**Product**
A direct-drive filament extruder for 3D printers: the motor-driven unit on the print head that feeds 1.75 mm filament into a hot end. Hot end and fan are supplied separately.

**Who and why**
Printer builders whose present feeders slip at high flow and are awkward to load.

**Goals**
- Push at least 70 N on the filament.
- One full motor step moves the filament 0.05 mm or less.
- Lost motion on reversing: 0.1 mm at most, at the filament.
- One-thumb release: 35 N at most, pressed at its end; 2 mm clear for the filament; closes by itself; survives a 65 N shove at its stop.
- Grip adjustable with a common key, for soft and hard filaments.
- Filament can be inched by hand with the power off.
- Hot end changed without opening the drive.

**Must fit**
- Our stock motor: NEMA 17, 42 x 42 x 26 mm, 0.15 N m holding, 200 steps, about 150 g; 22 x 2 mm pilot; M3 threads 6 mm deep on a 31 mm square; shaft end 3 mm with a flat.
- Carriage: M3 threads in both sides, screws reaching 3.5 mm in. From the motor's axis and front face: 14 mm up and 4.3 mm down, both 4.3 mm forward; again 16.6 mm forward (upper) and 18.6 mm (lower).
- Hot end from below: 7 mm heat break, 5 mm in, whose loose liner must be held down; two M3 screws 14 mm apart.

**Limits**
- Body no wider than the motor. Overall, release open: 60 wide, 70 high, 55 mm deep, without lead and hot end.
- 0.30 kg at most.
- About 5 W climbs from the hot end; with the printer's fan on, the cold side stays within 40 K of the air.

**Business**
- 100,000 a year; middle price.
- We make small metal assemblies. Assembly is by hand with small presses, without shimming. Tools should serve more than one piece where they can.

# The design

**What 70 N asks of a small motor**

I size for 80 N, to have something in hand over the 70 N asked. The motor holds 150 N mm. Driving a roller straight from its shaft, 70 N allows a radius of 150/70 = 2.1 mm. A 4.3 mm roller has no room for a decent shaft, so there must be a reduction.

A planetary set gives it in line with the motor, but needs planets, carrier and ring. One spur pair does the same with two pieces. I take module 0.5 with 12 and 42 teeth, 3.5 to 1 on 13.5 mm centres. Five to one would need a 60-tooth wheel on 18 mm centres, and the rollers would stand out of a body that ends 21 mm above the motor's axis.

The rollers work at 8.4 mm diameter (8.6 over the crests, less 0.1 mm of bite a side). At 80 N the motor gives 80 x 4.2 / 3.5 = 96 N mm, or about 107 with a tenth lost in the gears. A full step moves π x 8.4 / 700 = 0.038 mm; without the gears it would be 0.13.

The 21.7 mm wheel stands 3 mm out of the roof. I leave it open there, because that rim is the thumbwheel for inching filament.

**Holding the filament without crushing it**

One toothed roller against a plain bearing would put all 80 N through one row of teeth. I drive both sides: 20 coupling teeth on each roller turn the idler with the drive roller. Each then passes 40 N. Round the filament each has 32 gripping teeth, throated 0.5 mm deep.

The rollers are one design. The drive roller is pressed on its shaft; the idler takes a 3 x 5 x 7 mm needle cage and a 3 mm pin in the same ground bore. One mould therefore makes 200,000 pieces a year, in case-hardened steel. Moulding also forms the throat right beside the coupling teeth, where a hob has no run-out.

**A spring that leaves both sides free**

The idler sits in a lever that swings on a pin low on the right. The obvious place for a spring is behind the lever, but only 8.3 mm lies between the lever and the side face, too little for a wall and a spring of some 11 mm. So the spring goes to the left. It stands on a post in the housing and pushes a screw's head outward; the screw crosses the gearbox and draws the lever in through a nut.

The spring has 1.4 mm wire, 7 mm outside and four working coils, which gives 56 N/mm. With filament in, it pulls about 115 N. It acts 7.5 mm above the pivot and the filament 15.7 mm, so the pinch is 115 x 7.5 / 15.7 = 55 N. At full push the coupling teeth force the rollers apart and leave about 40 N.

Half a turn further in, the screw's shoulder seats on the nut. The pinch is then 62 N, and the lever still has its whole stroke; two turns out leave 29 N. Three degrees of swing open the rollers from 1.4 to 2.2 mm. The roof's opening stops the lever at both ends, and at the closed end it keeps the coupling teeth from bottoming.

With the screw fully in and the lever open, the spring reaches 147 N. Its wire then stands at 8 x 147 x 5.6 / (π x 1.4³) x 1.40 = about 1,070 MPa, roughly half its strength. That is more than I like for a lasting load, but it lasts only while a thumb is on the lever.

**Housings**

The post that carries those 147 N sees about 120 MPa if nothing beside it helps. A moulded plastic won't hold that for years, and milling two such boxes from bar makes no sense at 100,000. Both halves, and the lever, are die cast in aluminium A380 and painted. The process asks for draft, even walls and stock where a seat is machined. The halves part at 12.5 mm from the motor's face, and a dowel and the lever's pin align them.

**Keeping the cold side cold**

Casting the fins on the housing would save a piece, but 1.5 mm gaps up to 10 mm deep need blades in the die that are too slender to last. The heatsink is a separate length of extruded 6063, sawn and milled. Its six slots give about 40 cm². With 5 W and 50 W/m²K from the fan, that is 25 K above the air.

The hot end pushes down with the full feed force. Two machined spigots on the rear housing take it, and one long screw clamps the heatsink. The screw's clamp would crush the three deep slots, so the left spigot runs on as a pillar through them.

A PTFE tube, 4 x 2 mm, leads the filament from just under the rollers to a 1 mm shoulder in the heatsink. It is shut in with 0.3 mm to spare and needs no grip. The shoulder's other side holds down the heat break's liner.

A set screw from the front locates the heat break, and the two M3 screws carry the load. The threads for all three are in the heatsink, but the set screw itself isn't among the pieces yet. The grooves in the heatsink's front stop above the set screw: one more, across its hole, would leave it 1.3 mm of whole thread, and the solid front gives it 3.5 mm.

**Small metal parts**

- The pinion is metal injection moulded and the wheel sintered: both come toothed from the tool.
- The drive shaft is turned and ground.
- The tension screw is cold headed, and its spring coiled, with the ends ground flat.
- The inlet bush is turned in phosphor bronze.
- Motor, two 5 x 8 x 2.5 mm bearings, needle cage, washers, pins, nut and M3 x 25 screws are bought.

**Putting it together**

1. Bond the pinion to the motor's shaft. Press pin and dowel into the rear housing and seat it on the pilot.
2. Press drive roller, wheel and bearings on the shaft, and lay it in. It has 0.15 mm of end float in place of shims; the tolerances must still be summed to show that this is enough.
3. Slide washer, idler with its cage, and second washer into the lever's fork; press the pin through; lay in the nut. Put the lever on its pin. Grease the gears, not the gripping teeth.
4. Fit bush, guide tube and heatsink to the front housing, slide all on together, and tighten the three long screws.
5. Fit spring and tension screw: in to the shoulder, half a turn back.

**Check against the brief**

- *Push, 70 N:* the motor has the torque, 107 N mm at 80 N against 150 holding; what it keeps at speed is to be tested. The grip is also to be tested: at 70 N each roller passes 35 N on a pinch of about 42 N.
- *Step:* met, 0.038 mm against 0.05.
- *Lost motion, 0.1 mm:* 0.05 mm calculated, from 0.12 mm at the wheel's teeth x 4.2 / 10.5. The filament goes with the drive roller and turns the idler on its needles. The idler helps only later: with filament in, it stands off and its coupling teeth have about 0.25 mm, or 0.21 mm at the filament. For that distance only one side drives. It comes from a lever that opens through its own gear mesh. Whether the drive roller then holds the filament alone, without slipping, is to be tested. If it slips, up to 0.26 mm is lost, which misses the limit, and the coupling teeth must get less play.
- *Release:* met, 25 N at the paddle's end as set and 28 N with the screw fully in, against 35; nearer the knee it takes more. The gap is 2.2 mm against 2, and the spring closes the lever.
- *65 N shove:* about 125 MPa in the lever beside the idler, against a yield of 160; the corners are to be tested.
- *Adjustment:* met, 29 to 62 N with a 2.5 mm key from the left; a carriage plate on that side needs a hole for the key, which the buyer has yet to be asked for.
- *Inching by hand:* met, by the wheel's rim, 3 mm out of the roof.
- *Hot end change:* met, from below, with its set screw at the front.
- *Interfaces:* met. The 22 mm pilot has a 22.05 mm seat, and the long screws go 4.5 to 5 mm into the motor's 6 mm threads. The carriage's threads lie at the places given and take screws 3.5 mm in. The heat break's seat is 7.05 mm wide and 5 mm deep, between threads 14 mm apart.
- *Size:* met. The body is 42 mm wide; overall it is 51 wide with the release open, 61.3 high and 49.5 deep, against 60, 70 and 55.
- *Mass:* about 240 g estimated, 149 of it the motor; to be weighed.
- *Cold side:* 25 K estimated, to be tested. The slots are too close for still air, so the hot end must never be heated without the fan. A leaflet in the box must say so, and tell the builder to set the printer's firmware to run the fan whenever the hot end is above 50 °C; it isn't among the pieces yet.
- *Cost:* not costed.

Some weak spots remain. The pad under the upper right long screw ends beside the lever and carries about 70% of the head. The idler's pin is only 0.01 mm tight, so I shut it in between a step in the lever and the front wall. The heatsink's deepest slots are nearly seven times as deep as wide, which is hard on an extrusion die and must be agreed with the extruder. Changing the guide tube means taking off the front housing.

design.py (build123d, millimetres) builds the pieces and their assembly, and ends with product, the parts list, where each made piece names the folder of its shop programs. Its other words: bodies: what moves as one, the first standing still; joins: how the copies of a body hold; joints: a tree, each at 0 in the pose drawn; holds_by: the pair that keeps a setting, or hand, or load; stops: copies that meet at the end of a range; couples: gears, screws, belts and cables; followers: pushed along until they touch; springs: their two ends; cables: drawn only; order: each copy with the way it comes from, and how far; show: about six seconds of the product at work; comes_out: pulls right out; part_of: the larger machine; yearly: how many are made in a year; spec: the ratings, loads, sizes and flows of such a product. Part 1 of 2:

FILE: design.py
"""Geared direct-drive filament extruder: stepper motor, 3.5:1 gearbox with two driven rollers, release lever, heatsink."""
from math import acos, atan2, cos, degrees, pi, radians, sin, sqrt, tan

from build123d import *

# Gearbox axes: origin in the middle of the motor's face, x to the right, y up, z forward along the shaft.

# Motor
SIDE, CORNER, CORNER_R, MOTOR_LENGTH = 42, 4, 1.5, 26
FRONT_CAP, CAP_LUG = 9, 2
STACK, STACK_D, LAMINATION = 9.5, 50.5, 0.5
MOTOR_HOLE_Z, MOTOR_HOLE_PITCH = (-4, -24), 25.5
BOLT_PITCH, PILOT_D, PILOT_H, MOTOR_SHAFT_D = 31, 22, 2, 5  # NEMA 17 face
FACE_THREAD, MOTOR_HOLE_DEPTH, TIE_HEAD_D = 6, 3.5, 4
LEAD_D, WIRE_D = 2.6, 1.1
LEAD_Y, LEAD_Z, GROMMET_H = -10, -22, 1.5  # where the lead leaves the rear cap
PLUG_W, PLUG_T, PLUG_LENGTH, PLUG_PITCH = 7, 3, 3, 1.5
PLUG_AT, PLUG_LEAN = (49.5, -34), 12
HALF, BOLT = SIDE / 2, BOLT_PITCH / 2

# Screws, pins and their holes
M3, M3_PITCH, M3_CORE, M3_CLEAR, THREAD_MOUTH = 3, 0.5, 2.5, 3.4, 3.4
HEAD_D, HEAD_H, SOCKET, COUNTERBORE_D = 5.5, 3, 2.5, 6.3
LONG_SCREW, SOCKET_DEPTH, SCREW_EDGE = 25, 1.5, 0.3
NUT_FLATS, NUT_H = 5.5, 2.4
PIN_D, PIVOT_PIN, IDLER_PIN, DOWEL = 3, 18, 14, 8
PIN_DRILL_D, PIN_PRESS_D, PIN_RUN_D, PIN_ROOM = 2.8, 2.99, 3.05, 0.3
DRILL_POINT, PAST_TOOL = 140, 0.8  # a blind hole is drilled deeper than it is reamed or tapped
PRESS, LEAD_IN = 0.03, 0.2

# Reduction gears
MODULE, WHEEL_TEETH = 0.5, 42
WHEEL_X, WHEEL_BACK, WHEEL_FRONT = -2.8, 2.5, 5.5
DISH_D, DISH_FLOOR, HUB_D, WEB_D, WEB_RISE = 11.6, 5, 8, 16.4, 1.7
PINION_TEETH, PINION_BACK, PINION_W = 12, 2.4, 4.2
SHIFT, BACKLASH = 0.3, 0.06  # the pinion is shifted out and the wheel in; each is thinned by the backlash
PINION_SEAT_D, PINION_FLAT, BOND = 3, 1.25, 0.04  # the pinion is driven by a flat, with retaining compound in its play
CENTRES = MODULE * (PINION_TEETH + WHEEL_TEETH) / 2
ROLLER_Y = sqrt(CENTRES**2 - WHEEL_X**2)
MESH_ANGLE = degrees(atan2(ROLLER_Y, WHEEL_X))

# Rollers and their bearings
COUPLING_TEETH, COUPLING_W, COUPLING_BACKLASH = 20, 2.8, 0.07
GRIP_D, BAND_W, THROAT = 8.6, 2.2, 0.5  # the crests form a throat round 1.75 mm filament; 0.1 of bite gives 424 sixteenth steps a millimetre
GRIP_TEETH, GRIP_DEPTH, GRIP_ANGLE, CREST = 32, 0.4, 72, 0.04
ROLLER_BACK, NECK_D = 9.1, 8
BEARING_BORE, BEARING_D, BEARING_W, INNER_RING_D = 5, 8, 2.5, 5.9  # MR85ZZ
FRONT_BEARING_Z, RELIEF_D = 19.05, 6.6
BEARING_FIT, END_FLOAT = 0.005, 0.15  # inner rings pressed on k5 journals, outer rings pushed into H7 seats
CAGE_D, CAGE_LENGTH, RACE_D = 5, 7, 5.01  # K3x5x7, between the hardened pin and the idler's ground bore
SEAT_D = RACE_D + 0.022  # the drive roller and the wheel have that bore too (H6), and are pressed on the shaft (h6)
RUN, IDLER_FLOAT = 0.04, 0.1
WASHER_D, WASHER_BORE, WASHER_T = 7, 3.2, 0.5
ROLLER_PITCH = MODULE * COUPLING_TEETH
FILAMENT_X, FILAMENT_Z = 2.3, 15.7  # in the middle of the nip when filament is loaded
IDLER_X, ROLLER_FRONT = WHEEL_X + ROLLER_PITCH, FILAMENT_Z + BAND_W / 2
FRONT_SEAT_Z = FRONT_BEARING_Z + BEARING_W + END_FLOAT

# Housings, outside
PLATE, SPLIT, DEPTH = 2.2, 12.5, 23
UNDERSIDE, EDGE, SEAM = -7.8, 0.4, 0.2
GROOVE_Y, GROOVE_MOUTH, GROOVE_FLOOR, GROOVE_DEPTH, GROOVE_R = 5, 12, 5, 4, 2
SLOT_LEFT, SLOT_RIGHT, SLOT_FRONT = -12.6, 6.9, 6.5
WINDOW_FRONT, NOTCH_W = 21.4, 7.5
CONE_D, CONE_TOP_D, CONE_H, CONE_FOOT = 11, 8, 4, 0.7
RECESS_W, RECESS_H, RECESS_Y, RECESS_DEPTH, RECESS_R = 18, 10.5, 2, 1.2, 2
UPPER_HOLE_Y, LOWER_HOLE_Y = 14, -4.3
REAR_HOLE_Z, UPPER_HOLE_Z, LOWER_HOLE_Z = 4.3, 16.6, 18.6
SIDE_TAP, PAD_TAP = 5.2, 4.6  # through the wall, and blind beside the pivot pin, for screws that reach 3.5 mm in; the right side has the same holes
REAR_HOLES = [(UPPER_HOLE_Y, REAR_HOLE_Z), (LOWER_HOLE_Y, REAR_HOLE_Z)]
FRONT_HOLES = [(UPPER_HOLE_Y, UPPER_HOLE_Z), (LOWER_HOLE_Y, LOWER_HOLE_Z)]

# Housings, inside
DRAFT, OUTER_DRAFT, STOCK = 2, 1, 0.3
WALL, CEILING, FRONT_WALL_Z, ROOM_R, ROOT_R = 1.6, 19.2, 19.3, 1, 0.5
ROOM_X, CHANNEL = 14.7, 2.1  # the side wall, and how closely it wraps the long screw's shank
ROOM = [(17.4, UNDERSIDE + WALL), (17.4, -1), (ROOM_X, 1.7), (ROOM_X, BOLT - CHANNEL), (BOLT + CHANNEL, BOLT - CHANNEL),
        (BOLT + CHANNEL, BOLT + CHANNEL), (BOLT, BOLT + CHANNEL), (ROOM_X, CEILING)]  # right half
BOSS_D, BEARING_BOSS_D, PILOT_SEAT_D = 5.6, 10.8, PILOT_D + 0.05
HEAD_PAD_Z, HEAD_PAD_IN = 17.6, 12.3  # a pad in each upper corner carries the long screw's head
PIVOT, DOWEL_AT = (13, -2.5), (-10, -4.6)
PIVOT_BACK, PIVOT_FRONT, PAD_TOP = 6.2, 16.5, 2.2  # the lever's hub lies between two pads; its pin is pressed into the rear one, down to the plate
SPIGOT_D, SPIGOT_H = 6, 1.6  # two machined spigots locate the heatsink's back wall and take the filament's push
PILLAR_D, PILLAR_H, PILLAR_HOLE_D = 5.2, 8.2, 5.7  # the left one runs on as a pillar, which keeps the screw's clamp off the deep fins
GUIDE_W, GUIDE_SHOULDER, GUIDE_NOSE_W, GUIDE_NOSE, GUIDE_CORE = 6.4, 7.5, 3, 9.4, 11.5
GUIDE_MOUTH, GUIDE_MOUTH_D = 9.7, 3.2  # leads the filament's tip in
SEAT_X, POST_T, POST_TOP, POST_H, POST_END, POST_HOLE_D = -6.6, 3.2, 8.4, 7.6, 6.9, 3.9  # the spring's post
POST_FALL = 1.2  # its top falls away under the drive roller's coupling teeth
WINDOW_FLOOR, ROOF_CUT = CEILING + 0.1, CEILING - 1
LIP_Y, LIP_RISE = 20.1, 1.3  # behind the lever and to its left, the roof is bevelled underneath up to a lip

# Lever
LEVER_X, LEVER_T, LEVER_BACK, LEVER_FRONT = 9.2, 3.5, 6.7, 21.2
KNEE_Y, KNEE_R, LEVER_EDGE = 24.3, 1.5, 0.4
PADDLE_ANGLE, PADDLE_LENGTH, PADDLE_T = 45, 23, 3.2
EYE_W, EYE_LENGTH, EYE_AT = 8, 16.5, 11.3
STROKE, PLAY = 3, 0.15  # 3 degrees open the rollers from 1.4 to 2.2 mm
EAR_R, FORK_REACH, FORK_SLOPE, FORK_R = 3, 5.5, 30, 1
NECK_Y, CHEEK_TOP = 19.6, 20.3  # the shoulder and the ears' cheeks rise past the fork, and carry the thumb's moment round its corners
EAR_BACK, EAR_STEP, EAR_STEP_D, EAR_ROOM = 6.4, 0.5, 2.2, 0.4  # the idler's pin is shut in between a step in the rear ear and the front wall
NUT_X, NUT_POCKET, SCREW_PASS_D = 10.8, 5.8, 4.3  # the side wall keeps the nut in its pocket when the screw is out
IDLER_PIN_Z = EAR_BACK + EAR_STEP
EAR_FRONT = IDLER_PIN_Z + IDLER_PIN
LEVER_W = LEVER_FRONT - LEVER_BACK
WINDOW_RIGHT = LEVER_X + LEVER_T + (HALF - PIVOT[1]) * tan(radians(STROKE))

# Tension screw: the spring pushes its head outward with 115 N, and its nut draws the lever in, which pinches the filament with 55 N
TENSION_X, TENSION_Z, TENSION_HEAD_H = -17.5, 9.6, 2
SHANK_D, TENSION_THREAD, UNDERCUT_D, UNDERCUT_W = 3.7, 5, 2.4, 0.7
TURNS_IN = 0.5  # then the shank's shoulder seats on the nut, and the lever keeps its whole stroke
TIP_HOLE_D = 4  # in the right wall, where the screw's tip runs free
SPRING_D, SPRING_WIRE, SPRING_COILS, SPRING_FREE = 7, 1.4, 4, 12.9
SPRING_FITTED = SEAT_X - TENSION_X
SHANK = NUT_X - TURNS_IN * M3_PITCH - TENSION_X

# Inlet bush and guide tube
BUSH_D, BUSH_BORE, BUSH_PROUD, FUNNEL_D = 5, 2.1, 0.2, 3.6
BUSH_LENGTH, FUNNEL_ANGLE = 6.5, 60
TUBE_D, PATH_D, TUBE_LENGTH = 4, 2, 21.7  # PTFE tube 4 x 2
TUBE_SEAT_D, TUBE_PASS_D, TUBE_TOP, TUBE_FOOT = 3.95, 4.2, 7, -15  # it is shut in between the end of its seat in the front housing and a shoulder in the heatsink

# Heatsink
SINK_H, SINK_WALL, SINK_R, TIP_R = 13, 1.8, 1, 0.3
SINK_FIN, SINK_SLOT, SINK_SLOT_DEPTHS = 0.9, 1.5, (10, 10, 10, 7, 7, 7)
RIB_GAP, RIB_GAPS, RIB_DEPTH = 1.2, 4, 2.5
FLUTES, FLUTE_DEPTH = 4, 1
SET_SCREW_Y, SET_SCREW_MOUTH = 2.2 - HALF, 3.6  # below the rib gaps, where the front is solid and gives it 3.5 mm of whole thread
BREAK_D, BREAK_DEPTH = 7.05, 5  # takes the 7 mm shank of an MK8 heat break; the seat's floor holds the break's own PTFE liner down on the nozzle
OUTLET_D = 2.2  # through the shoulder between guide tube and liner
TIE_PITCH, TIE_TAP = 14, 7  # M3 for the two screws of an MK8 heater block, which carry the hot end and keep it from turning
BYPASS_D, BYPASS_DEPTH = 7, 6  # lets the air pass round the guide tube
SPIGOT_REAM, SEAT_DEPTHS = 2.3, (PILLAR_H, 3)  # left and right
SINK_TOP, SINK_SEAT_Z = SINK_H - HALF, DEPTH - RIB_DEPTH

RISING = (Align.CENTER, Align.CENTER, Align.MIN)
HANGING = (Align.CENTER, Align.CENTER, Align.MAX)
WHEEL_AT = (WHEEL_X, ROLLER_Y)
UPPER_BOLTS = [(-BOLT, BOLT), (BOLT, BOLT)]
LOWER_BOLTS = [(-BOLT, -BOLT), (BOLT, -BOLT)]
# holes for dowel and pivot pin: (place, mouth, end)
REAR_PINS = [(DOWEL_AT, SPLIT, SPLIT - DOWEL / 2 - PIN_ROOM), (PIVOT, PIVOT_BACK, PLATE)]
FRONT_PINS = [(DOWEL_AT, SPLIT, SPLIT + DOWEL / 2 + PIN_ROOM), (PIVOT, PIVOT_FRONT, PLATE + PIVOT_PIN + PIN_ROOM)]
TIE_HOLES = [(FILAMENT_X + side * TIE_PITCH / 2, -HALF, FILAMENT_Z) for side in (-1, 1)]
FILAMENT = Plane((FILAMENT_X, 0, FILAMENT_Z), x_dir=(1, 0, 0), z_dir=(0, 1, 0))
TENSION = Plane((0, GROOVE_Y, TENSION_Z), x_dir=(0, 0, 1), z_dir=(1, 0, 0))
PADDLE = Plane(Location((LEVER_X, KNEE_Y, LEVER_BACK + LEVER_W / 2), (0, 0, PADDLE_ANGLE)) * Rot(-90, 0, 0))


def tip_d(module, teeth, shift=0):
    return module * (teeth + 2 + 2 * shift)


def gear(module, teeth, shift=0, backlash=BACKLASH):
    """Involute outline, 20 degree pressure angle, with a tooth on +x."""
    pressure, pitch_r = radians(20), module * teeth / 2
    base, tip = pitch_r * cos(pressure), tip_d(module, teeth, shift) / 2
    root = tip - 2.25 * module
    start = max(base, root)
    thickness = module * (pi / 2 + 2 * shift * tan(pressure)) - backlash

    def flank(r, side):
        roll = acos(min(base / r, 1))
        angle = side * (thickness / 2 / pitch_r + tan(pressure) - pressure - tan(roll) + roll)
        return Vector(r * cos(angle), r * sin(angle))

    with BuildLine() as tooth:
        for side in (-1, 1):
            ThreePointArc(*(flank(r, side) for r in (start, (start + tip) / 2, tip)))
            if root < start:
                Line(flank(root, side), flank(start, side))
        ThreePointArc(flank(tip, -1), (tip, 0), flank(tip, 1))
        ThreePointArc(flank(root, 1), Vector(root, 0).rotate(Axis.Z, 180 / teeth), flank(root, -1).rotate(Axis.Z, 360 / teeth))
    return Face(Wire([edge.rotate(Axis.Z, k * 360 / teeth) for k in range(teeth) for edge in tooth.edges()]))


def d_shape(diameter, flat):
    with BuildSketch() as shape:
        Circle(diameter / 2)
        split(bisect_by=Plane.YZ.offset(flat), keep=Keep.BOTTOM)
    return shape.sketch


def motor_outline():
    with BuildSketch() as shape:
        Rectangle(SIDE, SIDE)
        chamfer(shape.vertices(), CORNER)
    return shape.sketch


def side_planes(holes, sides=(-1, 1)):
    """The mouths of holes (y, z) in the left and right faces, looking outward."""
    return [Plane((side * HALF, y, z), z_dir=(side, 0, 0)) for side in sides for y, z in holes]


def side_taps(holes):
    """The mounting threads of a housing: (mouth, depth)."""
    return [(mouth, PAD_TAP if mouth.origin.X > 0 and mouth.origin.Y < PAD_TOP else SIDE_TAP) for mouth in side_planes(holes)]


def make_motor_stator():
    with BuildPart() as stator:
        with BuildSketch(Plane.XY.offset(-FRONT_CAP)):
            Rectangle(SIDE, SIDE)
            Circle(STACK_D / 2, mode=Mode.INTERSECT)
            Circle(MOTOR_SHAFT_D / 2 + 0.5, mode=Mode.SUBTRACT)
        extrude(amount=-STACK)
        # lines between the laminations
        with BuildSketch(*[Plane.XY.offset(-FRONT_CAP - k * LAMINATION) for k in range(1, round(STACK / LAMINATION))]):
            Rectangle(SIDE, SIDE)
            Circle(STACK_D / 2, mode=Mode.INTERSECT)
            offset(amount=-0.1, kind=Kind.INTERSECTION, mode=Mode.SUBTRACT)
        extrude(amount=0.05, both=True, mode=Mode.SUBTRACT)
    return stator.part


def motor_cap(outer, inner, hole_z):
    """An end cap from z = outer to inner, whose corner lugs reach over the stator."""
    lug = CAP_LUG if inner > outer else -CAP_LUG
    with BuildPart() as cap:
        with BuildSketch(Plane.XY.offset(outer)) as outline:
            add(motor_outline())
            fillet(outline.vertices(), CORNER_R)
        extrude(amount=inner + lug - outer)
        with BuildSketch(Plane.XY.offset(inner)):
            Circle(STACK_D / 2)
        extrude(amount=lug, mode=Mode.SUBTRACT)
        with Locations(*side_planes([(-MOTOR_HOLE_PITCH / 2, hole_z), (MOTOR_HOLE_PITCH / 2, hole_z)], [-1])):
            CounterSinkHole(M3 / 2, THREAD_MOUTH / 2, MOTOR_HOLE_DEPTH, 90)
    return cap.part


def make_motor_front_cap():
    with BuildPart() as cap:
        add(motor_cap(0, -FRONT_CAP, MOTOR_HOLE_Z[0]))
        Cylinder(PILOT_D / 2, PILOT_H, align=RISING)
        Hole(MOTOR_SHAFT_D / 2 + RUN)
        with Locations(*UPPER_BOLTS, *LOWER_BOLTS):
            Hole(M3 / 2, FACE_THREAD)
    return cap.part


def make_motor_rear_cap():
    with BuildPart() as cap:
        add(motor_cap(-MOTOR_LENGTH, -FRONT_CAP - STACK, MOTOR_HOLE_Z[1]))
        Hole(MOTOR_SHAFT_D / 2 + RUN)
        with Locations(*side_planes([(LEAD_Y, LEAD_Z)], [1])):
            Cylinder(LEAD_D, GROMMET_H, align=RISING)  # grommet of the lead
        # heads of the four screws that close the motor
        with BuildSketch(Plane.XY.offset(-MOTOR_LENGTH)):
            with Locations(*UPPER_BOLTS, *LOWER_BOLTS):
                Circle(TIE_HEAD_D / 2 + 0.2)
                Circle(TIE_HEAD_D / 2, mode=Mode.SUBTRACT)
                RegularPolygon(1, 6)
        extrude(amount=1, mode=Mode.SUBTRACT)
    return cap.part


def make_motor_shaft():
    with BuildPart() as shaft:
        with Locations((0, 0, PINION_BACK)):
            Cylinder(MOTOR_SHAFT_D / 2, MOTOR_LENGTH + PINION_BACK - 1, align=HANGING)
        with BuildSketch(Plane.XY.offset(PINION_BACK)):
            add(d_shape(PINION_SEAT_D, PINION_FLAT))  # stepped end with a flat
        extrude(amount=PINION_W)
    return shaft.part


def make_plug():
    with BuildPart() as plug:
        Box(PLUG_T, PLUG_W, PLUG_LENGTH, align=RISING)
        chamfer(plug.edges().group_by(Axis.Z)[-1], 0.2)
        with BuildSketch(Plane.XY.offset(PLUG_LENGTH)):
            with GridLocations(0, PLUG_PITCH, 1, 4):
                Rectangle(0.9, 0.6)
        extrude(amount=-2, mode=Mode.SUBTRACT)
    return plug.part


def make_pinion():
    with BuildPart() as pinion:
        with BuildSketch():
            add(gear(MODULE, PINION_TEETH, SHIFT))
            add(d_shape(PINION_SEAT_D + BOND, PINION_FLAT + BOND / 2), mode=Mode.SUBTRACT)
        extrude(amount=PINION_W)
    return pinion.part


def make_wheel(stock=0):
    with BuildPart() as wheel:
        with BuildSketch(Plane.XY.offset(WHEEL_BACK)):
            add(gear(MODULE, WHEEL_TEETH, -SHIFT))
        extrude(amount=WHEEL_FRONT - WHEEL_BACK)
        with Locations((0, 0, WHEEL_FRONT)):
            Cylinder(HUB_D / 2, ROLLER_BACK + stock - WHEEL_FRONT, align=RISING)
            Cone(WEB_D / 2, HUB_D / 2, WEB_RISE, align=RISING)
        with Locations((0, 0, DISH_FLOOR)):
            Cylinder(DISH_D / 2, DISH_FLOOR, align=HANGING, mode=Mode.SUBTRACT)  # room for the rear bearing
        fillet(wheel.edges().filter_by_position(Axis.Z, DISH_FLOOR - 0.01, DISH_FLOOR + 0.01), ROOT_R)
        with Locations((0, 0, DISH_FLOOR)):
            Cone(INNER_RING_D / 2, HUB_D / 2, DISH_FLOOR - PLATE - BEARING_W, align=HANGING)  # bears on the inner ring
        Hole(RACE_D / 2 - stock)
    return wheel.part


def grip_section(radius):
    """The gripping teeth across the roller, with their crests at that radius."""
    foot = CREST / 2 + GRIP_DEPTH * tan(radians(GRIP_ANGLE / 2))
    tooth = [(radius - GRIP_DEPTH, -foot), (radius, -CREST / 2), (radius, CREST / 2), (radius - GRIP_DEPTH, foot)]
    return Face(Wire.make_polygon([Vector(p).rotate(Axis.Z, k * 360 / GRIP_TEETH) for k in range(GRIP_TEETH) for p in tooth]))


def make_roller(stock=0):
    """Drive and idler roller alike: coupling teeth, neck, and the throated band that grips the filament."""
    with BuildPart() as roller:
        for side in (-1, 0, 1):
            with BuildSketch(Plane.XY.offset(FILAMENT_Z + side * (BAND_W / 2 + stock))):
                add(grip_section(GRIP_D / 2 + abs(side) * THROAT))
        loft()
        with Locations((0, 0, ROLLER_BACK)):
            Cylinder(NECK_D / 2, ROLLER_FRONT - BAND_W - ROLLER_BACK, align=RISING)
        with BuildSketch(Plane.XY.offset(ROLLER_BACK - stock)):
            add(gear(MODULE, COUPLING_TEETH, 0, COUPLING_BACKLASH))
        extrude(amount=COUPLING_W + stock)
        Hole(RACE_D / 2 - stock)
    return roller.part


# the drive shaft from its rear end forward: (diameter, z at which it ends)
SHAFT_BACK, JOURNAL_D = PLATE + 0.1, BEARING_BORE + BEARING_FIT
SHAFT_STEPS = [(JOURNAL_D, PLATE + BEARING_W), (SEAT_D, ROLLER_FRONT), (INNER_RING_D, FRONT_BEARING_Z), (JOURNAL_D, FRONT_BEARING_Z + BEARING_W - 0.1)]


def make_drive_shaft():
    with BuildPart() as shaft:
        start = SHAFT_BACK
        for diameter, end in SHAFT_STEPS:
            with Locations((0, 0, start)):
                Cylinder(diameter / 2, end - start, align=RISING)
            start = end
        rims = shaft.edges().filter_by(GeomType.CIRCLE).sort_by(Axis.Z)
        chamfer([rims[0], rims[-1]], LEAD_IN)
    return shaft.part


def housing_outline():
    with BuildSketch() as shape:
        add(motor_outline())
        split(bisect_by=Plane.XZ.offset(-UNDERSIDE), keep=Keep.BOTTOM)
    return shape.sketch


def side_groove(side):
    with BuildSketch() as shape:
        mouth, floor = GROOVE_MOUTH / 2, GROOVE_FLOOR / 2
        points = [(HALF + 1, -mouth), (HALF + 1, mouth), (HALF, mouth), (HALF - GROOVE_DEPTH, floor), (HALF - GROOVE_DEPTH, -floor), (HALF, -mouth)]
        Polygon(*[(side * x, GROOVE_Y + side * y) for x, y in points], align=None)
        fillet(shape.vertices().group_by(lambda v: abs(v.X))[0], GROOVE_R)
    return shape.sketch

def room(floor, root=ROOT_R, ribs=()):
    """The inside of a housing, round the dowel's boss and any ribs, drafted from the split down to its floor."""
    with BuildPart() as shape:
        with BuildSketch(Plane.XY.offset(SPLIT)) as outline:
            Polygon(*ROOM, *[(-x, y) for x, y in reversed(ROOM)], align=None)
            with Locations(DOWEL_AT):
                Circle(BOSS_D / 2, mode=Mode.SUBTRACT)
            for rib in ribs:
                add(rib, mode=Mode.SUBTRACT)
            fillet(outline.vertices(), ROOM_R)
        extrude(amount=floor - SPLIT)
        draft(shape.faces().filter_by(Plane.XY, reverse=True), Plane((0, 0, SPLIT), z_dir=(0, 0, floor - SPLIT)), DRAFT)
        if root:
            fillet(shape.edges().filter_by_position(Axis.Z, floor - 0.01, floor + 0.01), root)
    return shape.part

def boss(at, diameter, top, foot):
    """A drafted round boss, of that diameter at its top."""
    with BuildPart() as shape:
        with BuildSketch(Plane((*at, foot), z_dir=(0, 0, top - foot))):
            Circle(diameter / 2 + abs(top - foot) * tan(radians(DRAFT)))
        extrude(amount=abs(top - foot), taper=DRAFT)
    return shape.part


def pivot_pad():
    """The seat of the pivot pin and the lever's thrust face, run into the lower right corner."""
    with BuildSketch() as pad:
        with Locations((PIVOT[0] - BOSS_D / 2, PAD_TOP)):
            Rectangle(2 * BOSS_D, 2 * BOSS_D, align=(Align.MIN, Align.MAX))
    return pad.face()


def head_pads():
    """Blocks under the heads of the two upper screws, run into the side walls and the roof; the room cuts them to height, and the right one ends beside the lever's stroke."""
    with BuildPart() as pads:
        with BuildSketch(Plane.XY.offset(PIVOT_FRONT)):
            with Locations((HEAD_PAD_IN, HEAD_PAD_IN)):
                RectangleRounded(BOSS_D, CEILING + ROOM_R - HEAD_PAD_IN, ROOM_R, align=Align.MIN)
        extrude(amount=FRONT_WALL_Z - PIVOT_FRONT, taper=-2 * DRAFT)
        mirror(about=Plane.YZ)
        Box(WINDOW_RIGHT + SEAM, HALF, DEPTH, align=Align.MIN, mode=Mode.SUBTRACT)
    return pads.part


def ear_outline(radius, travel=0):
    """An ear round the idler's pin, square toward the lever; with travel, the room that it swings in."""
    with BuildSketch() as ear:
        with Locations((IDLER_X, ROLLER_Y)):
            Circle(radius)
            Rectangle(radius + travel, 2 * radius, align=(Align.MIN, Align.CENTER))
        fillet(ear.vertices().group_by(Axis.X)[-1], ROOM_R)
    return ear.sketch


def point_length(diameter):
    return diameter / 2 / tan(radians(DRILL_POINT / 2))


def blind_hole(diameter, depth, drill, mouth=None):
    """A reamed or tapped hole below z = 0, with the drilled end under it."""
    start = [(mouth / 2, 0), (diameter / 2, (diameter - mouth) / 2)] if mouth else [(diameter / 2, 0)]
    floor = depth + PAST_TOOL
    with BuildPart() as hole:
        with BuildSketch(Plane.XZ):
            Polygon((0, 0), *start, (diameter / 2, -depth), (drill / 2, -depth), (drill / 2, -floor), (0, -floor - point_length(drill)), align=None)
        revolve(axis=Axis.Z)
    return hole.part


def rear_outside():
    with BuildPart() as body:
        with BuildSketch(Plane.XY.offset(PLATE)):
            add(housing_outline())
        extrude(amount=SPLIT - PLATE)
        # the underside and the grooves' ends have draft
        split(bisect_by=Plane((0, UNDERSIDE, PLATE), z_dir=Vector(0, 1, 0).rotate(Axis.X, -OUTER_DRAFT)))
        with BuildSketch():
            add(motor_outline())
        extrude(amount=PLATE)
        for side in (-1, 1):
            with BuildSketch(Plane.XY.offset(PLATE)):
                add(side_groove(side))
            groove = extrude(amount=SPLIT, mode=Mode.PRIVATE)
            end = Plane((side * HALF, 0, PLATE), z_dir=Vector(0, 0, 1).rotate(Axis.Y, side * DRAFT * 2))
            add(groove.split(end), mode=Mode.SUBTRACT)
    return body.part


def rear_roof_opening():
    """The wheel's slot, and the gap that takes the front housing's roof and the lever."""
    with BuildPart() as opening:
        with BuildSketch(Plane.ZX.offset(HALF)):
            Polygon((PLATE, SLOT_LEFT), (SPLIT, SLOT_LEFT), (SPLIT, WINDOW_RIGHT), (SLOT_FRONT, WINDOW_RIGHT), (SLOT_FRONT, SLOT_RIGHT), (PLATE, SLOT_RIGHT), align=None)
        extrude(amount=ROOF_CUT - HALF)
    return opening.part


def rear_casting():
    with BuildPart() as casting:
        add(rear_outside())
        add(room(PLATE, ribs=[pivot_pad()]), mode=Mode.SUBTRACT)
        add(room(PIVOT_BACK), mode=Mode.SUBTRACT)
        add(room(PLATE, 0, [pivot_pad()]) & Cylinder(PILOT_D / 2 + STOCK, SPLIT, mode=Mode.PRIVATE), mode=Mode.SUBTRACT)
        add(rear_roof_opening(), mode=Mode.SUBTRACT)
        # bevel over the lever's shoulder
        with BuildSketch(Plane.YZ.offset(SLOT_RIGHT)):
            Polygon((LIP_Y - LIP_RISE, PLATE + ROOT_R), (LIP_Y, SLOT_FRONT), (LIP_Y - LIP_RISE, SLOT_FRONT), align=None)
        extrude(amount=WINDOW_RIGHT - SLOT_RIGHT, mode=Mode.SUBTRACT)
        # notch for the tension spring
        with BuildSketch(Plane.YZ.offset(-HALF)):
            with Locations((GROOVE_Y, TENSION_Z)):
                Circle(NOTCH_W / 2)
                with Locations((0, SPLIT - TENSION_Z + 1)):
                    Rectangle(NOTCH_W + 0.4, 2)
            make_hull()
        extrude(amount=HALF + SLOT_LEFT, mode=Mode.SUBTRACT)
        # bosses and cored holes
        add(boss(WHEEL_AT, BEARING_BOSS_D, PLATE + BEARING_W, PLATE))
        for at in LOWER_BOLTS:
            add(boss(at, SPIGOT_D + 2 * STOCK, PLATE + SPIGOT_H, PLATE))
        add(boss(LOWER_BOLTS[0], PILLAR_D + 2 * STOCK, PLATE + PILLAR_H + STOCK, PLATE))
        add(boss(WHEEL_AT, BEARING_D - 2 * STOCK, PLATE, PLATE + BEARING_W), mode=Mode.SUBTRACT)
        add(boss((0, 0), PILOT_D - 2 * STOCK, PLATE, 0), mode=Mode.SUBTRACT)
        add(boss(WHEEL_AT, RELIEF_D, PLATE, 0), mode=Mode.SUBTRACT)
    return casting.part


def make_rear_housing():
    with BuildPart() as housing:
        add(rear_casting())
        Cylinder(PILOT_SEAT_D / 2, PLATE, align=RISING, mode=Mode.SUBTRACT)  # takes the NEMA 17 pilot
        with Locations((*WHEEL_AT, PLATE)):
            Cylinder(BEARING_D / 2, BEARING_W, align=RISING, mode=Mode.SUBTRACT)
        # spigots and pillar, machined to size
        with Locations(*[(*at, PLATE) for at in LOWER_BOLTS]):
            Cylinder(SPIGOT_D, DEPTH, align=RISING, mode=Mode.SUBTRACT)
            Cylinder((SPIGOT_D - RUN) / 2, SPIGOT_H, align=RISING)
        with Locations((*LOWER_BOLTS[0], PLATE)):
            Cylinder(PILLAR_D / 2, PILLAR_H, align=RISING)
        with Locations(*UPPER_BOLTS, *LOWER_BOLTS):
            Hole(M3_CLEAR / 2)
        for at, mouth, end in REAR_PINS:
            with Locations((*at, mouth)):
                add(blind_hole(PIN_PRESS_D, mouth - end, PIN_DRILL_D), mode=Mode.SUBTRACT)
        with Locations(TENSION.offset(HALF)):
            Hole(TIP_HOLE_D / 2, HALF - NUT_X)
        for mouth, depth in side_taps(REAR_HOLES):
            with Locations(mouth):
                add(blind_hole(M3, depth, M3_CORE, THREAD_MOUTH), mode=Mode.SUBTRACT)
    return housing.part


def front_outside():
    with BuildPart() as body:
        with BuildSketch(Plane.XY.offset(SPLIT)):
            add(housing_outline())
            for side in (-1, 1):
                add(side_groove(side), mode=Mode.SUBTRACT)
        extrude(amount=DEPTH - SPLIT)
        chamfer(body.edges().group_by(Axis.Z)[-1].group_by(Axis.Y)[1:], EDGE)
        # recess with walls at 45 degrees
        for inset in (0, RECESS_DEPTH):
            with BuildSketch(Plane.XY.offset(DEPTH - inset)):
                with Locations((0, RECESS_Y)):
                    RectangleRounded(RECESS_W - 2 * inset, RECESS_H - 2 * inset, RECESS_R - inset)
        loft(ruled=True, mode=Mode.SUBTRACT)
    return body.part


def lever_window():
    with BuildPart() as window:
        with Locations((LEVER_X, ROOF_CUT, SPLIT)):
            Box(WINDOW_RIGHT + SEAM - LEVER_X, HALF - ROOF_CUT, FRONT_WALL_Z - SPLIT, align=Align.MIN)
        with Locations((LEVER_X, WINDOW_FLOOR, SPLIT)):
            Box(WINDOW_RIGHT + SEAM - LEVER_X, HALF - WINDOW_FLOOR, WINDOW_FRONT - SPLIT, align=Align.MIN)
    return window.part


def post_outline():
    with BuildSketch() as post:
        with Locations((SEAT_X, POST_TOP)):
            Polygon((0, 0), (0, -POST_H), (POST_T, -POST_H), (POST_T, -POST_FALL), align=None)
    return post.sketch


def front_ribs():
    """The filament's guide, the spring's post, and the web between them."""
    guide = [(GUIDE_W / 2, UNDERSIDE), (GUIDE_W / 2, GUIDE_SHOULDER), (GUIDE_NOSE_W / 2, GUIDE_NOSE)]
    with BuildSketch() as ribs:
        with Locations((FILAMENT_X, 0)):
            Polygon(*guide, *[(-x, y) for x, y in reversed(guide)], align=None)
        add(post_outline())
        with Locations((SEAT_X, GROOVE_Y)):
            Rectangle(FILAMENT_X - SEAT_X, WALL, align=(Align.MIN, Align.MAX))
    return ribs.faces()


def inlet_core():
    return FILAMENT.location * boss((0, 0), BUSH_D - 3 * STOCK, ROOF_CUT, HALF + CONE_H)


def guide_core():
    return FILAMENT.location * boss((0, 0), TUBE_D - 4 * STOCK, UNDERSIDE + GUIDE_CORE, UNDERSIDE)


def front_casting():
    tongue_z = SLOT_FRONT + SEAM
    with BuildPart() as casting:
        add(front_outside())
        add(room(FRONT_WALL_Z, ribs=[*front_ribs(), pivot_pad()]), mode=Mode.SUBTRACT)
        add(head_pads())
        add(room(HEAD_PAD_Z, ribs=[*front_ribs(), pivot_pad()]), mode=Mode.SUBTRACT)
        add(room(PIVOT_FRONT, ribs=front_ribs()), mode=Mode.SUBTRACT)
        # the roof reaches back to the wheel
        with BuildSketch(Plane.YZ.offset(SLOT_LEFT + SEAM)):
            Polygon((CEILING, SPLIT), (CEILING + (SPLIT - tongue_z) * tan(radians(DRAFT)), tongue_z), (HALF, tongue_z), (HALF, SPLIT), align=None)
        extrude(amount=LEVER_X - SLOT_LEFT - SEAM)
        # inlet cone
        with Locations(FILAMENT.offset(HALF)):
            Cylinder(CONE_D / 2, CONE_FOOT, align=RISING)
        with Locations(FILAMENT.offset(HALF + CONE_FOOT)):
            Cone(CONE_D / 2, CONE_TOP_D / 2, CONE_H - CONE_FOOT, align=RISING)
        # the spring's post reaches into the rear housing
        with BuildSketch(Plane.XY.offset(SPLIT)) as post:
            add(post_outline())
            fillet(post.vertices(), ROOM_R)
        extrude(amount=POST_END - SPLIT, taper=OUTER_DRAFT)
        # window, rooms for the lever's cheeks, its front ear and the spring, and cored holes
        add(lever_window(), mode=Mode.SUBTRACT)
        with BuildSketch(Plane.XY.offset(FRONT_WALL_Z)):
            bevel = LIP_Y - ROOF_CUT
            Polygon((LEVER_X, LIP_Y), (LEVER_X - bevel, ROOF_CUT), (LEVER_X + bevel, ROOF_CUT), align=None)
        extrude(amount=SLOT_FRONT - FRONT_WALL_Z, taper=-OUTER_DRAFT / 2, mode=Mode.SUBTRACT)
        with BuildSketch(Plane.XY.offset(FRONT_WALL_Z - ROOT_R)):
            add(ear_outline(EAR_R + EAR_ROOM + PLAY, (ROLLER_Y - PIVOT[1]) * tan(radians(STROKE))))
        extrude(amount=EAR_FRONT + PIN_ROOM - FRONT_WALL_Z + ROOT_R, taper=DRAFT, mode=Mode.SUBTRACT)
        with Locations(TENSION.offset(-HALF)):
            Cylinder(NOTCH_W / 2, HALF + SLOT_LEFT, align=RISING, mode=Mode.SUBTRACT)
        add(boss(WHEEL_AT, BEARING_D - 2 * STOCK, FRONT_SEAT_Z, FRONT_WALL_Z), mode=Mode.SUBTRACT)
        add(boss(WHEEL_AT, RELIEF_D, FRONT_SEAT_Z + 0.2, FRONT_WALL_Z), mode=Mode.SUBTRACT)
        for at in UPPER_BOLTS:
            add(boss(at, COUNTERBORE_D - 2 * STOCK, FRONT_WALL_Z + WALL, DEPTH), mode=Mode.SUBTRACT)
        add(inlet_core(), mode=Mode.SUBTRACT)
        add(guide_core(), mode=Mode.SUBTRACT)
    return casting.part


def make_front_housing():
    with BuildPart() as housing:
        add(front_casting())
        with Locations((*WHEEL_AT, FRONT_SEAT_Z)):
            Cylinder(BEARING_D / 2, BEARING_W, align=HANGING, mode=Mode.SUBTRACT)
        with Locations(*[(*at, DEPTH) for at in UPPER_BOLTS]):
            CounterBoreHole(M3_CLEAR / 2, COUNTERBORE_D / 2, HEAD_H)
        for at, mouth, end in FRONT_PINS:
            with Locations(Plane((*at, mouth), z_dir=(0, 0, -1))):
                add(blind_hole(PIN_RUN_D, end - mouth, PIN_DRILL_D), mode=Mode.SUBTRACT)
        with Locations(FILAMENT.offset(HALF + CONE_H)):
            Hole(BUSH_D / 2, BUSH_LENGTH)
        with Locations(FILAMENT.offset(TUBE_TOP)):
            Cylinder(TUBE_SEAT_D / 2, TUBE_TOP - UNDERSIDE, align=HANGING, mode=Mode.SUBTRACT)
            Cone(TUBE_SEAT_D / 2, 0, point_length(TUBE_SEAT_D), align=RISING, mode=Mode.SUBTRACT)
        with Locations(FILAMENT.offset(UNDERSIDE)):
            Cone(TUBE_PASS_D / 2 + LEAD_IN, 0, TUBE_PASS_D / 2 + LEAD_IN, align=RISING, mode=Mode.SUBTRACT)
        with Locations(FILAMENT.offset(GUIDE_MOUTH)):
            CounterSinkHole(PATH_D / 2, GUIDE_MOUTH_D / 2, GUIDE_MOUTH - TUBE_TOP, 90)
        with Locations(TENSION.offset(SEAT_X)):
            Hole(POST_HOLE_D / 2, POST_T)
        for mouth, depth in side_taps(FRONT_HOLES):
            with Locations(mouth):
                add(blind_hole(M3, depth, M3_CORE, THREAD_MOUTH), mode=Mode.SUBTRACT)
    return housing.part


def lever_profile():
    """The lever seen from the front, without its ears."""
    right, hub = LEVER_X + LEVER_T, BOSS_D / 2
    ankle, pad, pad_top = PIVOT[1] + hub + 1, NUT_X + NUT_H, GROOVE_Y + NUT_POCKET / 2 + 0.6
    tip = [PADDLE.from_local_coords((PADDLE_LENGTH + 1, 0, -depth)) for depth in (PADDLE_T, 0)]
    inner_knee = tip[0].Y - (tip[0].X - right) * tan(radians(PADDLE_ANGLE))
    with BuildSketch() as profile:
        with Locations(PIVOT):
            Circle(hub)
        with Locations(((LEVER_X + pad) / 2, ankle)):
            Rectangle(pad - LEVER_X, 0.5)
        make_hull()
        Polygon((LEVER_X, ankle), (pad, ankle), (pad, pad_top), (right, pad_top + 1), (right, inner_knee), *[(p.X, p.Y) for p in tip], (LEVER_X, KNEE_Y), align=None)
        fillet(profile.vertices().filter_by_position(Axis.Y, HALF, KNEE_Y + 0.1), KNEE_R)
        fillet(profile.vertices().filter_by_position(Axis.X, right - 0.1, pad + 0.1).filter_by_position(Axis.Y, ankle, pad_top + 1.1), ROOM_R)
    return profile.sketch


def lever_fork():
    """The room for the idler and its washers, which narrows toward the right."""
    back, front = ROLLER_BACK - WASHER_T - IDLER_FLOAT, ROLLER_FRONT + WASHER_T + IDLER_FLOAT
    with BuildPart() as fork:
        for x in (IDLER_X - EAR_R - 1, LEVER_X + LEVER_T):
            with BuildSketch(Plane.YZ.offset(x)):
                with Locations((ROLLER_Y, (back + front) / 2)):
                    height = 2 * (FORK_REACH - (x - LEVER_X) * tan(radians(FORK_SLOPE)))
                    Rectangle(height, front - back + 2 * (LEVER_X + LEVER_T - x) * tan(radians(OUTER_DRAFT)))
        loft(ruled=True)
        fillet(fork.edges().filter_by(Plane.YZ, reverse=True), FORK_R)
    return fork.part


def paddle_eye():
    """The paddle's opening, drafted both ways from its middle."""
    with BuildPart() as eye:
        with BuildSketch(PADDLE.offset(-PADDLE_T / 2)):
            with Locations((EYE_AT, 0)):
                SlotOverall(EYE_LENGTH, EYE_W)
        extrude(amount=PADDLE_T, both=True, taper=-DRAFT)
    return eye.part


def nut_pocket():
    """Keeps the nut from turning. The upper half of its floor falls away, so that the nut rocks on the middle as the lever swings."""
    with BuildPart() as pocket:
        with BuildSketch(TENSION.offset(NUT_X - ROOT_R)) as outline:
            RegularPolygon(NUT_POCKET / 2, 6, major_radius=False)
            fillet(outline.vertices(), ROOT_R)
        extrude(amount=LEVER_T, taper=-DRAFT)
        with BuildSketch():
            with Locations((NUT_X, GROOVE_Y)):
                fall = NUT_POCKET * tan(radians(STROKE + 1))
                Polygon((0, -NUT_POCKET), (0, 0), (-fall, NUT_POCKET), (-1, NUT_POCKET), (-1, -NUT_POCKET), align=None)
        extrude(amount=DEPTH, mode=Mode.SUBTRACT)
        fillet([e for e in pocket.edges() if e.bounding_box().max.X < NUT_X + 0.01 and e.length < NUT_POCKET], LEAD_IN)
    return pocket.part


def lever_casting():
    leg_back, leg_front, step = PLATE + PLAY, FRONT_WALL_Z - PLAY, WINDOW_FLOOR + 0.4
    mitre = Plane((LEVER_X, KNEE_Y, 0), z_dir=Vector(0, 1, 0).rotate(Axis.Z, -PADDLE_ANGLE / 2))
    with BuildPart() as casting:
        # leg, narrower inside the housing
        with BuildSketch(Plane.YZ.offset(LEVER_X)) as outline:
            foot, ankle, shoulder, top = PIVOT[1] - BOSS_D, PIVOT[1] + BOSS_D, CEILING - 0.9, KNEE_Y + 1
            heel, hub_back = PAD_TOP + 2 * PIN_ROOM, PIVOT_BACK + PLAY
            Polygon((foot, hub_back), (heel, hub_back), (heel + ROOT_R, leg_back), (shoulder, leg_back), (NECK_Y, LEVER_BACK), (top, LEVER_BACK), (top, LEVER_FRONT), (step, LEVER_FRONT), (step, leg_front),
                    (ankle, leg_front), (ankle, PIVOT_FRONT - PLAY), (foot, PIVOT_FRONT - PLAY), align=None)
            fillet([outline.vertices().sort_by_distance(corner)[0] for corner in ((NECK_Y, LEVER_BACK), (step, leg_front))], ROOT_R)
        leg = extrude(amount=2 * LEVER_T, taper=OUTER_DRAFT)
        split(bisect_by=mitre, keep=Keep.BOTTOM)
        # paddle
        with BuildSketch(PADDLE):
            with Locations((PADDLE_LENGTH, 0)):
                SlotOverall(2 * PADDLE_LENGTH, LEVER_W, align=(Align.MAX, Align.CENTER))
        paddle = extrude(amount=-2 * PADDLE_T, taper=OUTER_DRAFT, mode=Mode.PRIVATE)
        add(paddle.split(mitre))
        with BuildSketch():
            add(lever_profile())
        extrude(amount=DEPTH, mode=Mode.INTERSECT)
        add(paddle_eye(), mode=Mode.SUBTRACT)
        top_face = casting.faces().filter_by(lambda f: f.normal_at().dot(PADDLE.z_dir) > 0.999).sort_by(SortBy.AREA)[-1]
        chamfer([e for e in top_face.edges() if e.geom_type != GeomType.LINE or abs(e.tangent_at().Z) < 0.5], LEVER_EDGE)
        # ears for the idler's pin
        with BuildSketch():
            with Locations((IDLER_X, ROLLER_Y)):
                Circle(EAR_R)
            cheek_foot = ROLLER_Y - FORK_REACH + 0.5
            with Locations((LEVER_X + LEVER_EDGE, cheek_foot)):
                Rectangle(0.5, CHEEK_TOP - cheek_foot, align=Align.MIN)
            make_hull()
        cheeks = extrude(amount=DEPTH, mode=Mode.PRIVATE)
        add(cheeks & leg)  # the leg's chamfers end on the cheeks
        bosses = extrude(ear_outline(EAR_R), DEPTH, mode=Mode.PRIVATE)
        for ears, right, back, front in ((cheeks, LEVER_X, LEVER_BACK, leg_front), (bosses, IDLER_X + EAR_R, EAR_BACK, EAR_FRONT)):
            with BuildSketch(Plane.YZ.offset(right)):
                with Locations((ROLLER_Y, (back + front) / 2)):
                    Rectangle(3 * FORK_REACH, front - back)
            add(ears & extrude(amount=-3 * EAR_R, taper=OUTER_DRAFT, mode=Mode.PRIVATE))
        add(lever_fork(), mode=Mode.SUBTRACT)
        add(nut_pocket(), mode=Mode.SUBTRACT)
    return casting.part


def make_lever():
    with BuildPart() as lever:
        add(lever_casting())
        with Locations(PIVOT):
            Hole(PIN_RUN_D / 2)
        with Locations((IDLER_X, ROLLER_Y, EAR_FRONT)):
            CounterBoreHole(EAR_STEP_D / 2, PIN_PRESS_D / 2, IDLER_PIN)
        with Locations(TENSION.offset(NUT_X)):
            Hole(SCREW_PASS_D / 2, LEVER_T)
    return lever.part

def heatsink_profile():
    """The extruded section, drawn in y and z."""
    with BuildSketch() as profile:
        with Locations((-HALF, PLATE)):
            Rectangle(SINK_H, DEPTH - PLATE, align=Align.MIN)
        for k, depth in enumerate(SINK_SLOT_DEPTHS):
            z = PLATE + SINK_WALL + k * (SINK_SLOT + SINK_FIN)
            with Locations((SINK_TOP, z)):
                Rectangle(depth, SINK_SLOT, align=(Align.MAX, Align.MIN), mode=Mode.SUBTRACT)
            if k < FLUTES:
                with Locations((-HALF, z)):
                    Rectangle(FLUTE_DEPTH, SINK_SLOT, align=Align.MIN, mode=Mode.SUBTRACT)
        for k in range(RIB_GAPS):
            with Locations((SINK_TOP - SINK_FIN - k * (RIB_GAP + SINK_FIN), DEPTH)):
                Rectangle(RIB_GAP, RIB_DEPTH, align=Align.MAX, mode=Mode.SUBTRACT)
        fillet(profile.vertices(), TIP_R)
    return profile.sketch


def make_heatsink():
    with BuildPart() as sink:
        with BuildSketch(Plane.YZ):
            add(heatsink_profile())
        extrude(amount=HALF, both=True)
        with BuildSketch(Plane.XZ):
            RectangleRounded(SIDE, 2 * DEPTH, SINK_R)
        extrude(amount=HALF, mode=Mode.INTERSECT)
        with Locations(*[(*at, DEPTH) for at in LOWER_BOLTS]):
            CounterBoreHole(M3_CLEAR / 2, COUNTERBORE_D / 2, DEPTH - SINK_SEAT_Z)
        # the hot end's seat and threads, the guide tube's seat and outlet, and the holes for spigots and pillar
        with Locations(FILAMENT.offset(-HALF)):
            Cylinder(BREAK_D / 2, BREAK_DEPTH, align=RISING, mode=Mode.SUBTRACT)
        with Locations(*[Plane(at, z_dir=(0, -1, 0)) for at in TIE_HOLES]):
            add(blind_hole(M3, TIE_TAP, M3_CORE, THREAD_MOUTH), mode=Mode.SUBTRACT)
        with Locations(FILAMENT.offset(SINK_TOP)):
            CounterBoreHole(TUBE_PASS_D / 2, BYPASS_D / 2, BYPASS_DEPTH, SINK_TOP - TUBE_FOOT)
            Hole(OUTLET_D / 2)
        for at, depth in zip(LOWER_BOLTS, SEAT_DEPTHS):
            with Locations(Plane((*at, PLATE), z_dir=(0, 0, -1))):
                CounterBoreHole(PILLAR_HOLE_D / 2, SPIGOT_D / 2, SPIGOT_REAM, depth)
        with Locations((FILAMENT_X, SET_SCREW_Y, DEPTH)):
            CounterSinkHole(M3 / 2, SET_SCREW_MOUTH / 2, DEPTH - FILAMENT_Z, 90)  # M3 for the heat break's set screw
    return sink.part


def make_inlet_bush():
    with BuildPart() as bush:
        Cylinder((BUSH_D + PRESS) / 2, BUSH_LENGTH, align=HANGING)
        chamfer(bush.edges().filter_by(GeomType.CIRCLE), LEAD_IN)
        CounterSinkHole(BUSH_BORE / 2, FUNNEL_D / 2, counter_sink_angle=FUNNEL_ANGLE)
    return bush.part


def ring(outside, bore, length):
    with BuildPart() as body:
        Cylinder(outside / 2, length, align=RISING)
        Hole(bore / 2)
    return body.part


def make_guide_tube():
    return ring(TUBE_D, PATH_D, TUBE_LENGTH)


def make_spring():
    return ring(SPRING_D, SPRING_D - 2 * SPRING_WIRE, SPRING_FITTED)


def make_inner_ring():
    return ring(INNER_RING_D, BEARING_BORE, BEARING_W)


def make_outer_ring():
    return ring(BEARING_D, INNER_RING_D + 2 * RUN, BEARING_W)  # with the balls and shields


def make_needle_cage():
    return ring(CAGE_D, PIN_D + RUN, CAGE_LENGTH)


def make_thrust_washer():
    return ring(WASHER_D, WASHER_BORE, WASHER_T)


def pin(length):
    with BuildPart() as body:
        Cylinder(PIN_D / 2, length, align=RISING)
        chamfer(body.edges().filter_by(GeomType.CIRCLE), 0.3)
    return body.part


def make_pivot_pin():
    return pin(PIVOT_PIN)


def make_idler_pin():
    return pin(IDLER_PIN)


def make_dowel():
    return pin(DOWEL)


def screw(head_h, *steps):
    """A socket head on a shank of (diameter, length) steps."""
    with BuildPart() as body:
        Cylinder(HEAD_D / 2, head_h, align=RISING)
        start = 0
        for diameter, length in steps:
            with Locations((0, 0, start)):
                Cylinder(diameter / 2, length, align=HANGING)
            start -= length
        rims = body.edges().filter_by(GeomType.CIRCLE).sort_by(Axis.Z)
        chamfer([rims[0], rims[-1]], SCREW_EDGE)
        with BuildSketch(Plane.XY.offset(head_h)):
            RegularPolygon(SOCKET / 2, 6, major_radius=False)
        extrude(amount=-SOCKET_DEPTH, mode=Mode.SUBTRACT)
    return body.part


def make_long_screw():
    return screw(HEAD_H, (M3, LONG_SCREW))


def make_tension_screw():
    return screw(TENSION_HEAD_H, (SHANK_D, SHANK), (UNDERCUT_D, UNDERCUT_W), (M3, TENSION_THREAD - UNDERCUT_W))


def make_nut():
    with BuildPart() as nut:
        with BuildSketch():
            RegularPolygon(NUT_FLATS / 2, 6, major_radius=False)
        extrude(amount=NUT_H)
        Hole(M3 / 2)
    return nut.part


BOX = Location((0, 0, HALF), (90, 0, 0))
ROTOR_ANGLE = 90
WHEEL_ANGLE = MESH_ANGLE + (180 + (MESH_ANGLE - ROTOR_ANGLE) * PINION_TEETH) / WHEEL_TEETH
IDLER_ANGLE = 180 + 180 / COUPLING_TEETH - WHEEL_ANGLE + degrees(COUPLING_BACKLASH / ROLLER_PITCH)
ROTOR = BOX * Rot(0, 0, ROTOR_ANGLE)
DRIVE = BOX * Pos(*WHEEL_AT) * Rot(0, 0, WHEEL_ANGLE)
IDLER = BOX * Pos(IDLER_X, ROLLER_Y) * Rot(0, 0, IDLER_ANGLE)
ROLLER_MIDDLE = (ROLLER_BACK + ROLLER_FRONT) / 2
PLUG = Pos(*PLUG_AT, (PLUG_W * cos(radians(PLUG_LEAN)) + PLUG_T * sin(radians(PLUG_LEAN))) / 2) * Rot(0, PLUG_LEAN, 0) * Rot(90, 0, 0)

if __name__ == "__main__":
    long_screw, washer, inner_ring, outer_ring = make_long_screw(), make_thrust_washer(), make_inner_ring(), make_outer_ring()
    roller = make_roller()
    assembly = Compound(children=[
        BOX * make_motor_front_cap(),  # Motor front cap-1
        BOX * make_motor_stator(),  # Motor stator-1
        BOX * make_motor_rear_cap(),  # Motor rear cap-1
        ROTOR * make_motor_shaft(),  # Motor shaft-1
        PLUG * make_plug(),  # Plug-1
        ROTOR * Pos(0, 0, PINION_BACK) * make_pinion(),  # Pinion-1
        BOX * make_rear_housing(),  # Rear housing-1
        BOX * make_front_housing(),  # Front housing-1
        DRIVE * make_wheel(),  # Wheel-1
        DRIVE * make_drive_shaft(),  # Drive shaft-1
        DRIVE * roller,  # Drive roller-1
        *[DRIVE * Pos(0, 0, z) * inner_ring for z in (PLATE, FRONT_BEARING_Z)],  # Bearing inner ring
        *[DRIVE * Pos(0, 0, z) * outer_ring for z in (PLATE, FRONT_BEARING_Z)],  # Bearing outer ring
        BOX * make_lever(),  # Lever-1
        IDLER * roller,  # Idler roller-1
        IDLER * Pos(0, 0, ROLLER_MIDDLE - CAGE_LENGTH / 2) * make_needle_cage(),  # Needle cage-1
        *[IDLER * Pos(0, 0, z) * washer for z in (ROLLER_BACK - WASHER_T - RUN, ROLLER_FRONT + RUN)],  # Thrust washer
        IDLER * Pos(0, 0, IDLER_PIN_Z) * make_idler_pin(),  # Idler pin-1
        BOX * Pos(*PIVOT, PLATE) * make_pivot_pin(),  # Pivot pin-1
        BOX * Pos(*DOWEL_AT, SPLIT - DOWEL / 2) * make_dowel(),  # Dowel-1
        BOX * TENSION.offset(NUT_X).location * make_nut(),  # Nut-1
        BOX * TENSION.offset(TENSION_X).location * make_spring(),  # Spring-1
        BOX * TENSION.offset(TENSION_X).location * Rot(180, 0, 30) * make_tension_screw(),  # Tension screw-1
        BOX * FILAMENT.offset(HALF + CONE_H + BUSH_PROUD).location * make_inlet_bush(),  # Inlet bush-1
        BOX * FILAMENT.offset(TUBE_FOOT).location * make_guide_tube(),  # Guide tube-1
        BOX * make_heatsink(),  # Heatsink-1
        *[BOX * Pos(*at, DEPTH - HEAD_H) * Rot(0, 0, 30) * long_screw for at in UPPER_BOLTS],  # Long screw
        BOX * Pos(*LOWER_BOLTS[0], SINK_SEAT_Z) * Rot(0, 0, 30) * long_screw,  # Long screw-3
    ])


def point(x, y, z, frame=BOX):
    """A point of the gearbox, in the product's frame."""
    return list((frame * Pos(x, y, z)).position)


def thread(start, end, male=False):
    return {"male": male, "d": M3, "pitch": M3_PITCH, "from": list(start), "to": list(end)}


MOTOR = "NEMA 17 stepper motor 42x26, 1.8 deg, 0.8 A, 0.15 Nm, M3 holes 6 deep, 5 mm shaft stepped to 3 mm with flat, with lead"
PUSH, THUMB, MOTOR_TORQUE = 80, 65, 150  # N on the filament, N on the paddle's tip at its stop, N mm of holding torque
BEARING = "ball bearing MR85ZZ 5x8x2.5"
FRONT, LEFT, UP, DOWN = [0, -1, 0], [-1, 0, 0], [0, 0, 1], [0, 0, -1]
SLEEVE_END, SLEEVE_WAY = Vector(53, -11, 4), [0.35, -0.93, -0.1]
WIRES = {"black": (-0.5, -0.5), "#b01822": (0.5, -0.5), "#f0532a": (-0.5, 0.5), "#2f49a8": (0.5, 0.5)}

product = {
    "name": "Geared direct-drive filament extruder",
    "yearly": 100000,
    "part_of": "3D printer",
